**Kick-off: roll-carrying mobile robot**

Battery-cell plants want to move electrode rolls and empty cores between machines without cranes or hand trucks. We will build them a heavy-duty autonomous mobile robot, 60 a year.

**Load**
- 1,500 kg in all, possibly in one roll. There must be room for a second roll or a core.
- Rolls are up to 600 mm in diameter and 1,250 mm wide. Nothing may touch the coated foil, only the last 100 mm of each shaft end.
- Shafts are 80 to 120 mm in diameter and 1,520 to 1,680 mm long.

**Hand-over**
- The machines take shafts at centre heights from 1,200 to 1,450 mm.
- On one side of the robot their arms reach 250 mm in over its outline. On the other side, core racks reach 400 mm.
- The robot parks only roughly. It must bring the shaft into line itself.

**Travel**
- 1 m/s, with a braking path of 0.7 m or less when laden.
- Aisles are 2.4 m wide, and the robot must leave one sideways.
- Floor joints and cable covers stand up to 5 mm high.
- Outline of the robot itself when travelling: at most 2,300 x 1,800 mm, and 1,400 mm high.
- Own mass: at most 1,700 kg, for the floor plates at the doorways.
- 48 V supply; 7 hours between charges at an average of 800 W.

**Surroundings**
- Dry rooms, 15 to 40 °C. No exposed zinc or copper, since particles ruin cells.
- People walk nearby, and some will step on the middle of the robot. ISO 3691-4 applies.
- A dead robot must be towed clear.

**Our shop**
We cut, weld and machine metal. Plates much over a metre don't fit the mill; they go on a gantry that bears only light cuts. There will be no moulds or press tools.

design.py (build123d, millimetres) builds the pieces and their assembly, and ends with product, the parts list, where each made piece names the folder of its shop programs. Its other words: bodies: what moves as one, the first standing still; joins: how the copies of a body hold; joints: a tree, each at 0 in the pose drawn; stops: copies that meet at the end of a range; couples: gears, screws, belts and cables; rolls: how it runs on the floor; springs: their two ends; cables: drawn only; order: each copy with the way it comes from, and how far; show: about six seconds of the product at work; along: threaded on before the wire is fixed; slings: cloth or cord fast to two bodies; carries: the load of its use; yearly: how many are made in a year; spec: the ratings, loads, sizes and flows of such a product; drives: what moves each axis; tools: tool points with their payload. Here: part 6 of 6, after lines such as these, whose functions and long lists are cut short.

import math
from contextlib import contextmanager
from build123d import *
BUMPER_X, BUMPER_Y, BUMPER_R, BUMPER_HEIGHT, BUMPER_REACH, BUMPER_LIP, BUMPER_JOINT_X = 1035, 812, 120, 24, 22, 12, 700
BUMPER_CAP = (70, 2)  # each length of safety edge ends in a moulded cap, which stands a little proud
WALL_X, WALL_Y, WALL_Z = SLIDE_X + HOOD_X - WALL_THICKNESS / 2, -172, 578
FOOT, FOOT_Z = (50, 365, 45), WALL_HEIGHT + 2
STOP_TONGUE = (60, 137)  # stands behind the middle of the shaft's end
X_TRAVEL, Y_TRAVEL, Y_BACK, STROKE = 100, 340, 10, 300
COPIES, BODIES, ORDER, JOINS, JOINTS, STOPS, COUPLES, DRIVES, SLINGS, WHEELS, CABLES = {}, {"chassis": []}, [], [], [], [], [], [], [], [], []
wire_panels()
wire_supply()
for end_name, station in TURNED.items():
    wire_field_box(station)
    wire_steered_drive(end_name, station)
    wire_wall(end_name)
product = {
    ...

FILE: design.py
    # Supply rails
    #   Battery, 48 V 125 Ah: plus -> isolator -> 150 A fuse -> near terminal rail; minus -> far terminal rail. 35 mm2; five links join the rails: drives, charging, minus, 24 V with signals, and the front wheel brake.
    #   Drives, 48 V 150 A: from the fuse through contactors K1 and K2 in series. Each drive takes it from a fused terminal of the lower tier (traction 50 A, lift 25 A, the others 15 A), and CAN, safe torque off and its brake's 24 V from the upper.
    #     The brake chopper on this rail burns what braking and lowering give back when the battery is full or the contactors are open.
    #   Controls, 24 V 20 A: from the converter, ahead of K1. The relay board fuses and switches it for the wall brakes (2.2 A), the wheel brakes (1.4 A), and the lamps and fans (0.4 A). Each drive switches its own brake, in series with the relay.
    #     Each wheel brake: drive's brake output -> terminal rail -> diode on the relay board -> terminal rail -> the brake's own lead -> slip ring.
    #     With the robot dead, a hand-held 24 V pack lifts the wheel brakes alone, for as long as its button is held: release socket -> fuse on the relay board -> a second diode for each brake.
    #   Charging, 58 V 100 A: plate -> K3 -> charging link -> fuse -> isolator; K3 closes only when docked. The plate's minus goes to the battery.
    # Motors
    #   Traction, 2: servo drive 40 A (120 A peak); three single cores of 6 mm2, and a cable for earth, brake and safety encoder; through the slip ring, where the brake's pair branches off.
    #   Steering, 2: servo drive 12 A (36 A peak); a cable of 4 x 1.5 mm2 and an encoder cable, through the slip ring; no brake.
    #   Spacing, 2: servo drive 12 A, hybrid cable 1.5 mm2, fixed. Cross, 2: the same, through the near spacing chain.
    #   Lift, 2: servo drive 40 A, hybrid cable 2.5 mm2, through the far spacing chain and the cross chain.
    # Field box at each end, by its trunk to the safety and vehicle controllers
    #   2 scanners, two channels each: a protective stop. The drives brake on a watched ramp of 0.8 m/s2 with the steering held; at rest the brakes set and the torque goes off. K1 and K2 stay in.
    #   2 stop buttons and the safety edge, two channels each: the same ramp, and then K1 and K2 drop. The spring brakes stop a moving robot only if the ramp fails or the supply is lost.
    #   Start button, mode switch, depth camera, code camera, end dock sensor, 2 spacing limit sensors, lamp and fan.
    # Interlocks in the safety controller
    #   Laden or not, it travels faster than 0.1 m/s only while all four zone switches are on: both lifts under 60 and both cross slides past 170. The traction drives' safely limited speed enforces it.
    #   A zone switch is on only while it sees its column or plate, so a lost switch, lead or bus means 0.1 m/s. The shaft sensors only report that a shaft is seated; the vehicle controller then moves sideways at 0.4 m/s at most.
    #   The wall axes move only while the scanners' field round the robot is clear, and the lifts creep over their last 30.
    # Sensor boxes, each by a safety bus cable through the chains to the far terminal rail and the safety controller
    #   Spacing plate: 2 cross limit sensors and a zone switch. Wall: 2 lift limit sensors, a zone switch and 2 shaft sensors; no lead rides on a lift.
    # Straight to the terminal rails: touchscreen, side dock sensors, battery management, sounder and radio. The radio's coaxial lead goes to the antenna on the deck.
    "cables": CABLES,
    "order": ORDER,
    "show": [
        {"move": {"front cross": 180, "rear cross": 180}, "seconds": 0.7},
        {"move": {"roll": 700}, "seconds": 1.3},
        {"move": {"front steering": 90, "rear steering": 90, "front spacing": -60, "rear spacing": -60, "front cross": 320, "rear cross": 320}, "seconds": 1.2},
        {"move": {"front lift": STROKE, "rear lift": STROKE}, "seconds": 1.4},
        {"move": {"front cross": 180, "rear cross": 180, "front lift": 50, "rear lift": 50, "front steering": 0, "rear steering": 0}, "seconds": 1.3},
        {"move": {"roll": 0}, "seconds": 1.3},
    ],
    "carries": [{"on": ["Cradle-1", "Cradle-2", "Cradle-3", "Cradle-4"], "newtons": 14700}],
    "spec": {"size": [2 * BUMPER_X, 2 * (BUMPER_Y + BUMPER_CAP[1]), WALL_Z + FOOT_Z + STOP_TONGUE[1]], "grams": 1300000, "volts": 48, "watts": 800, "run_hours": 7},
}
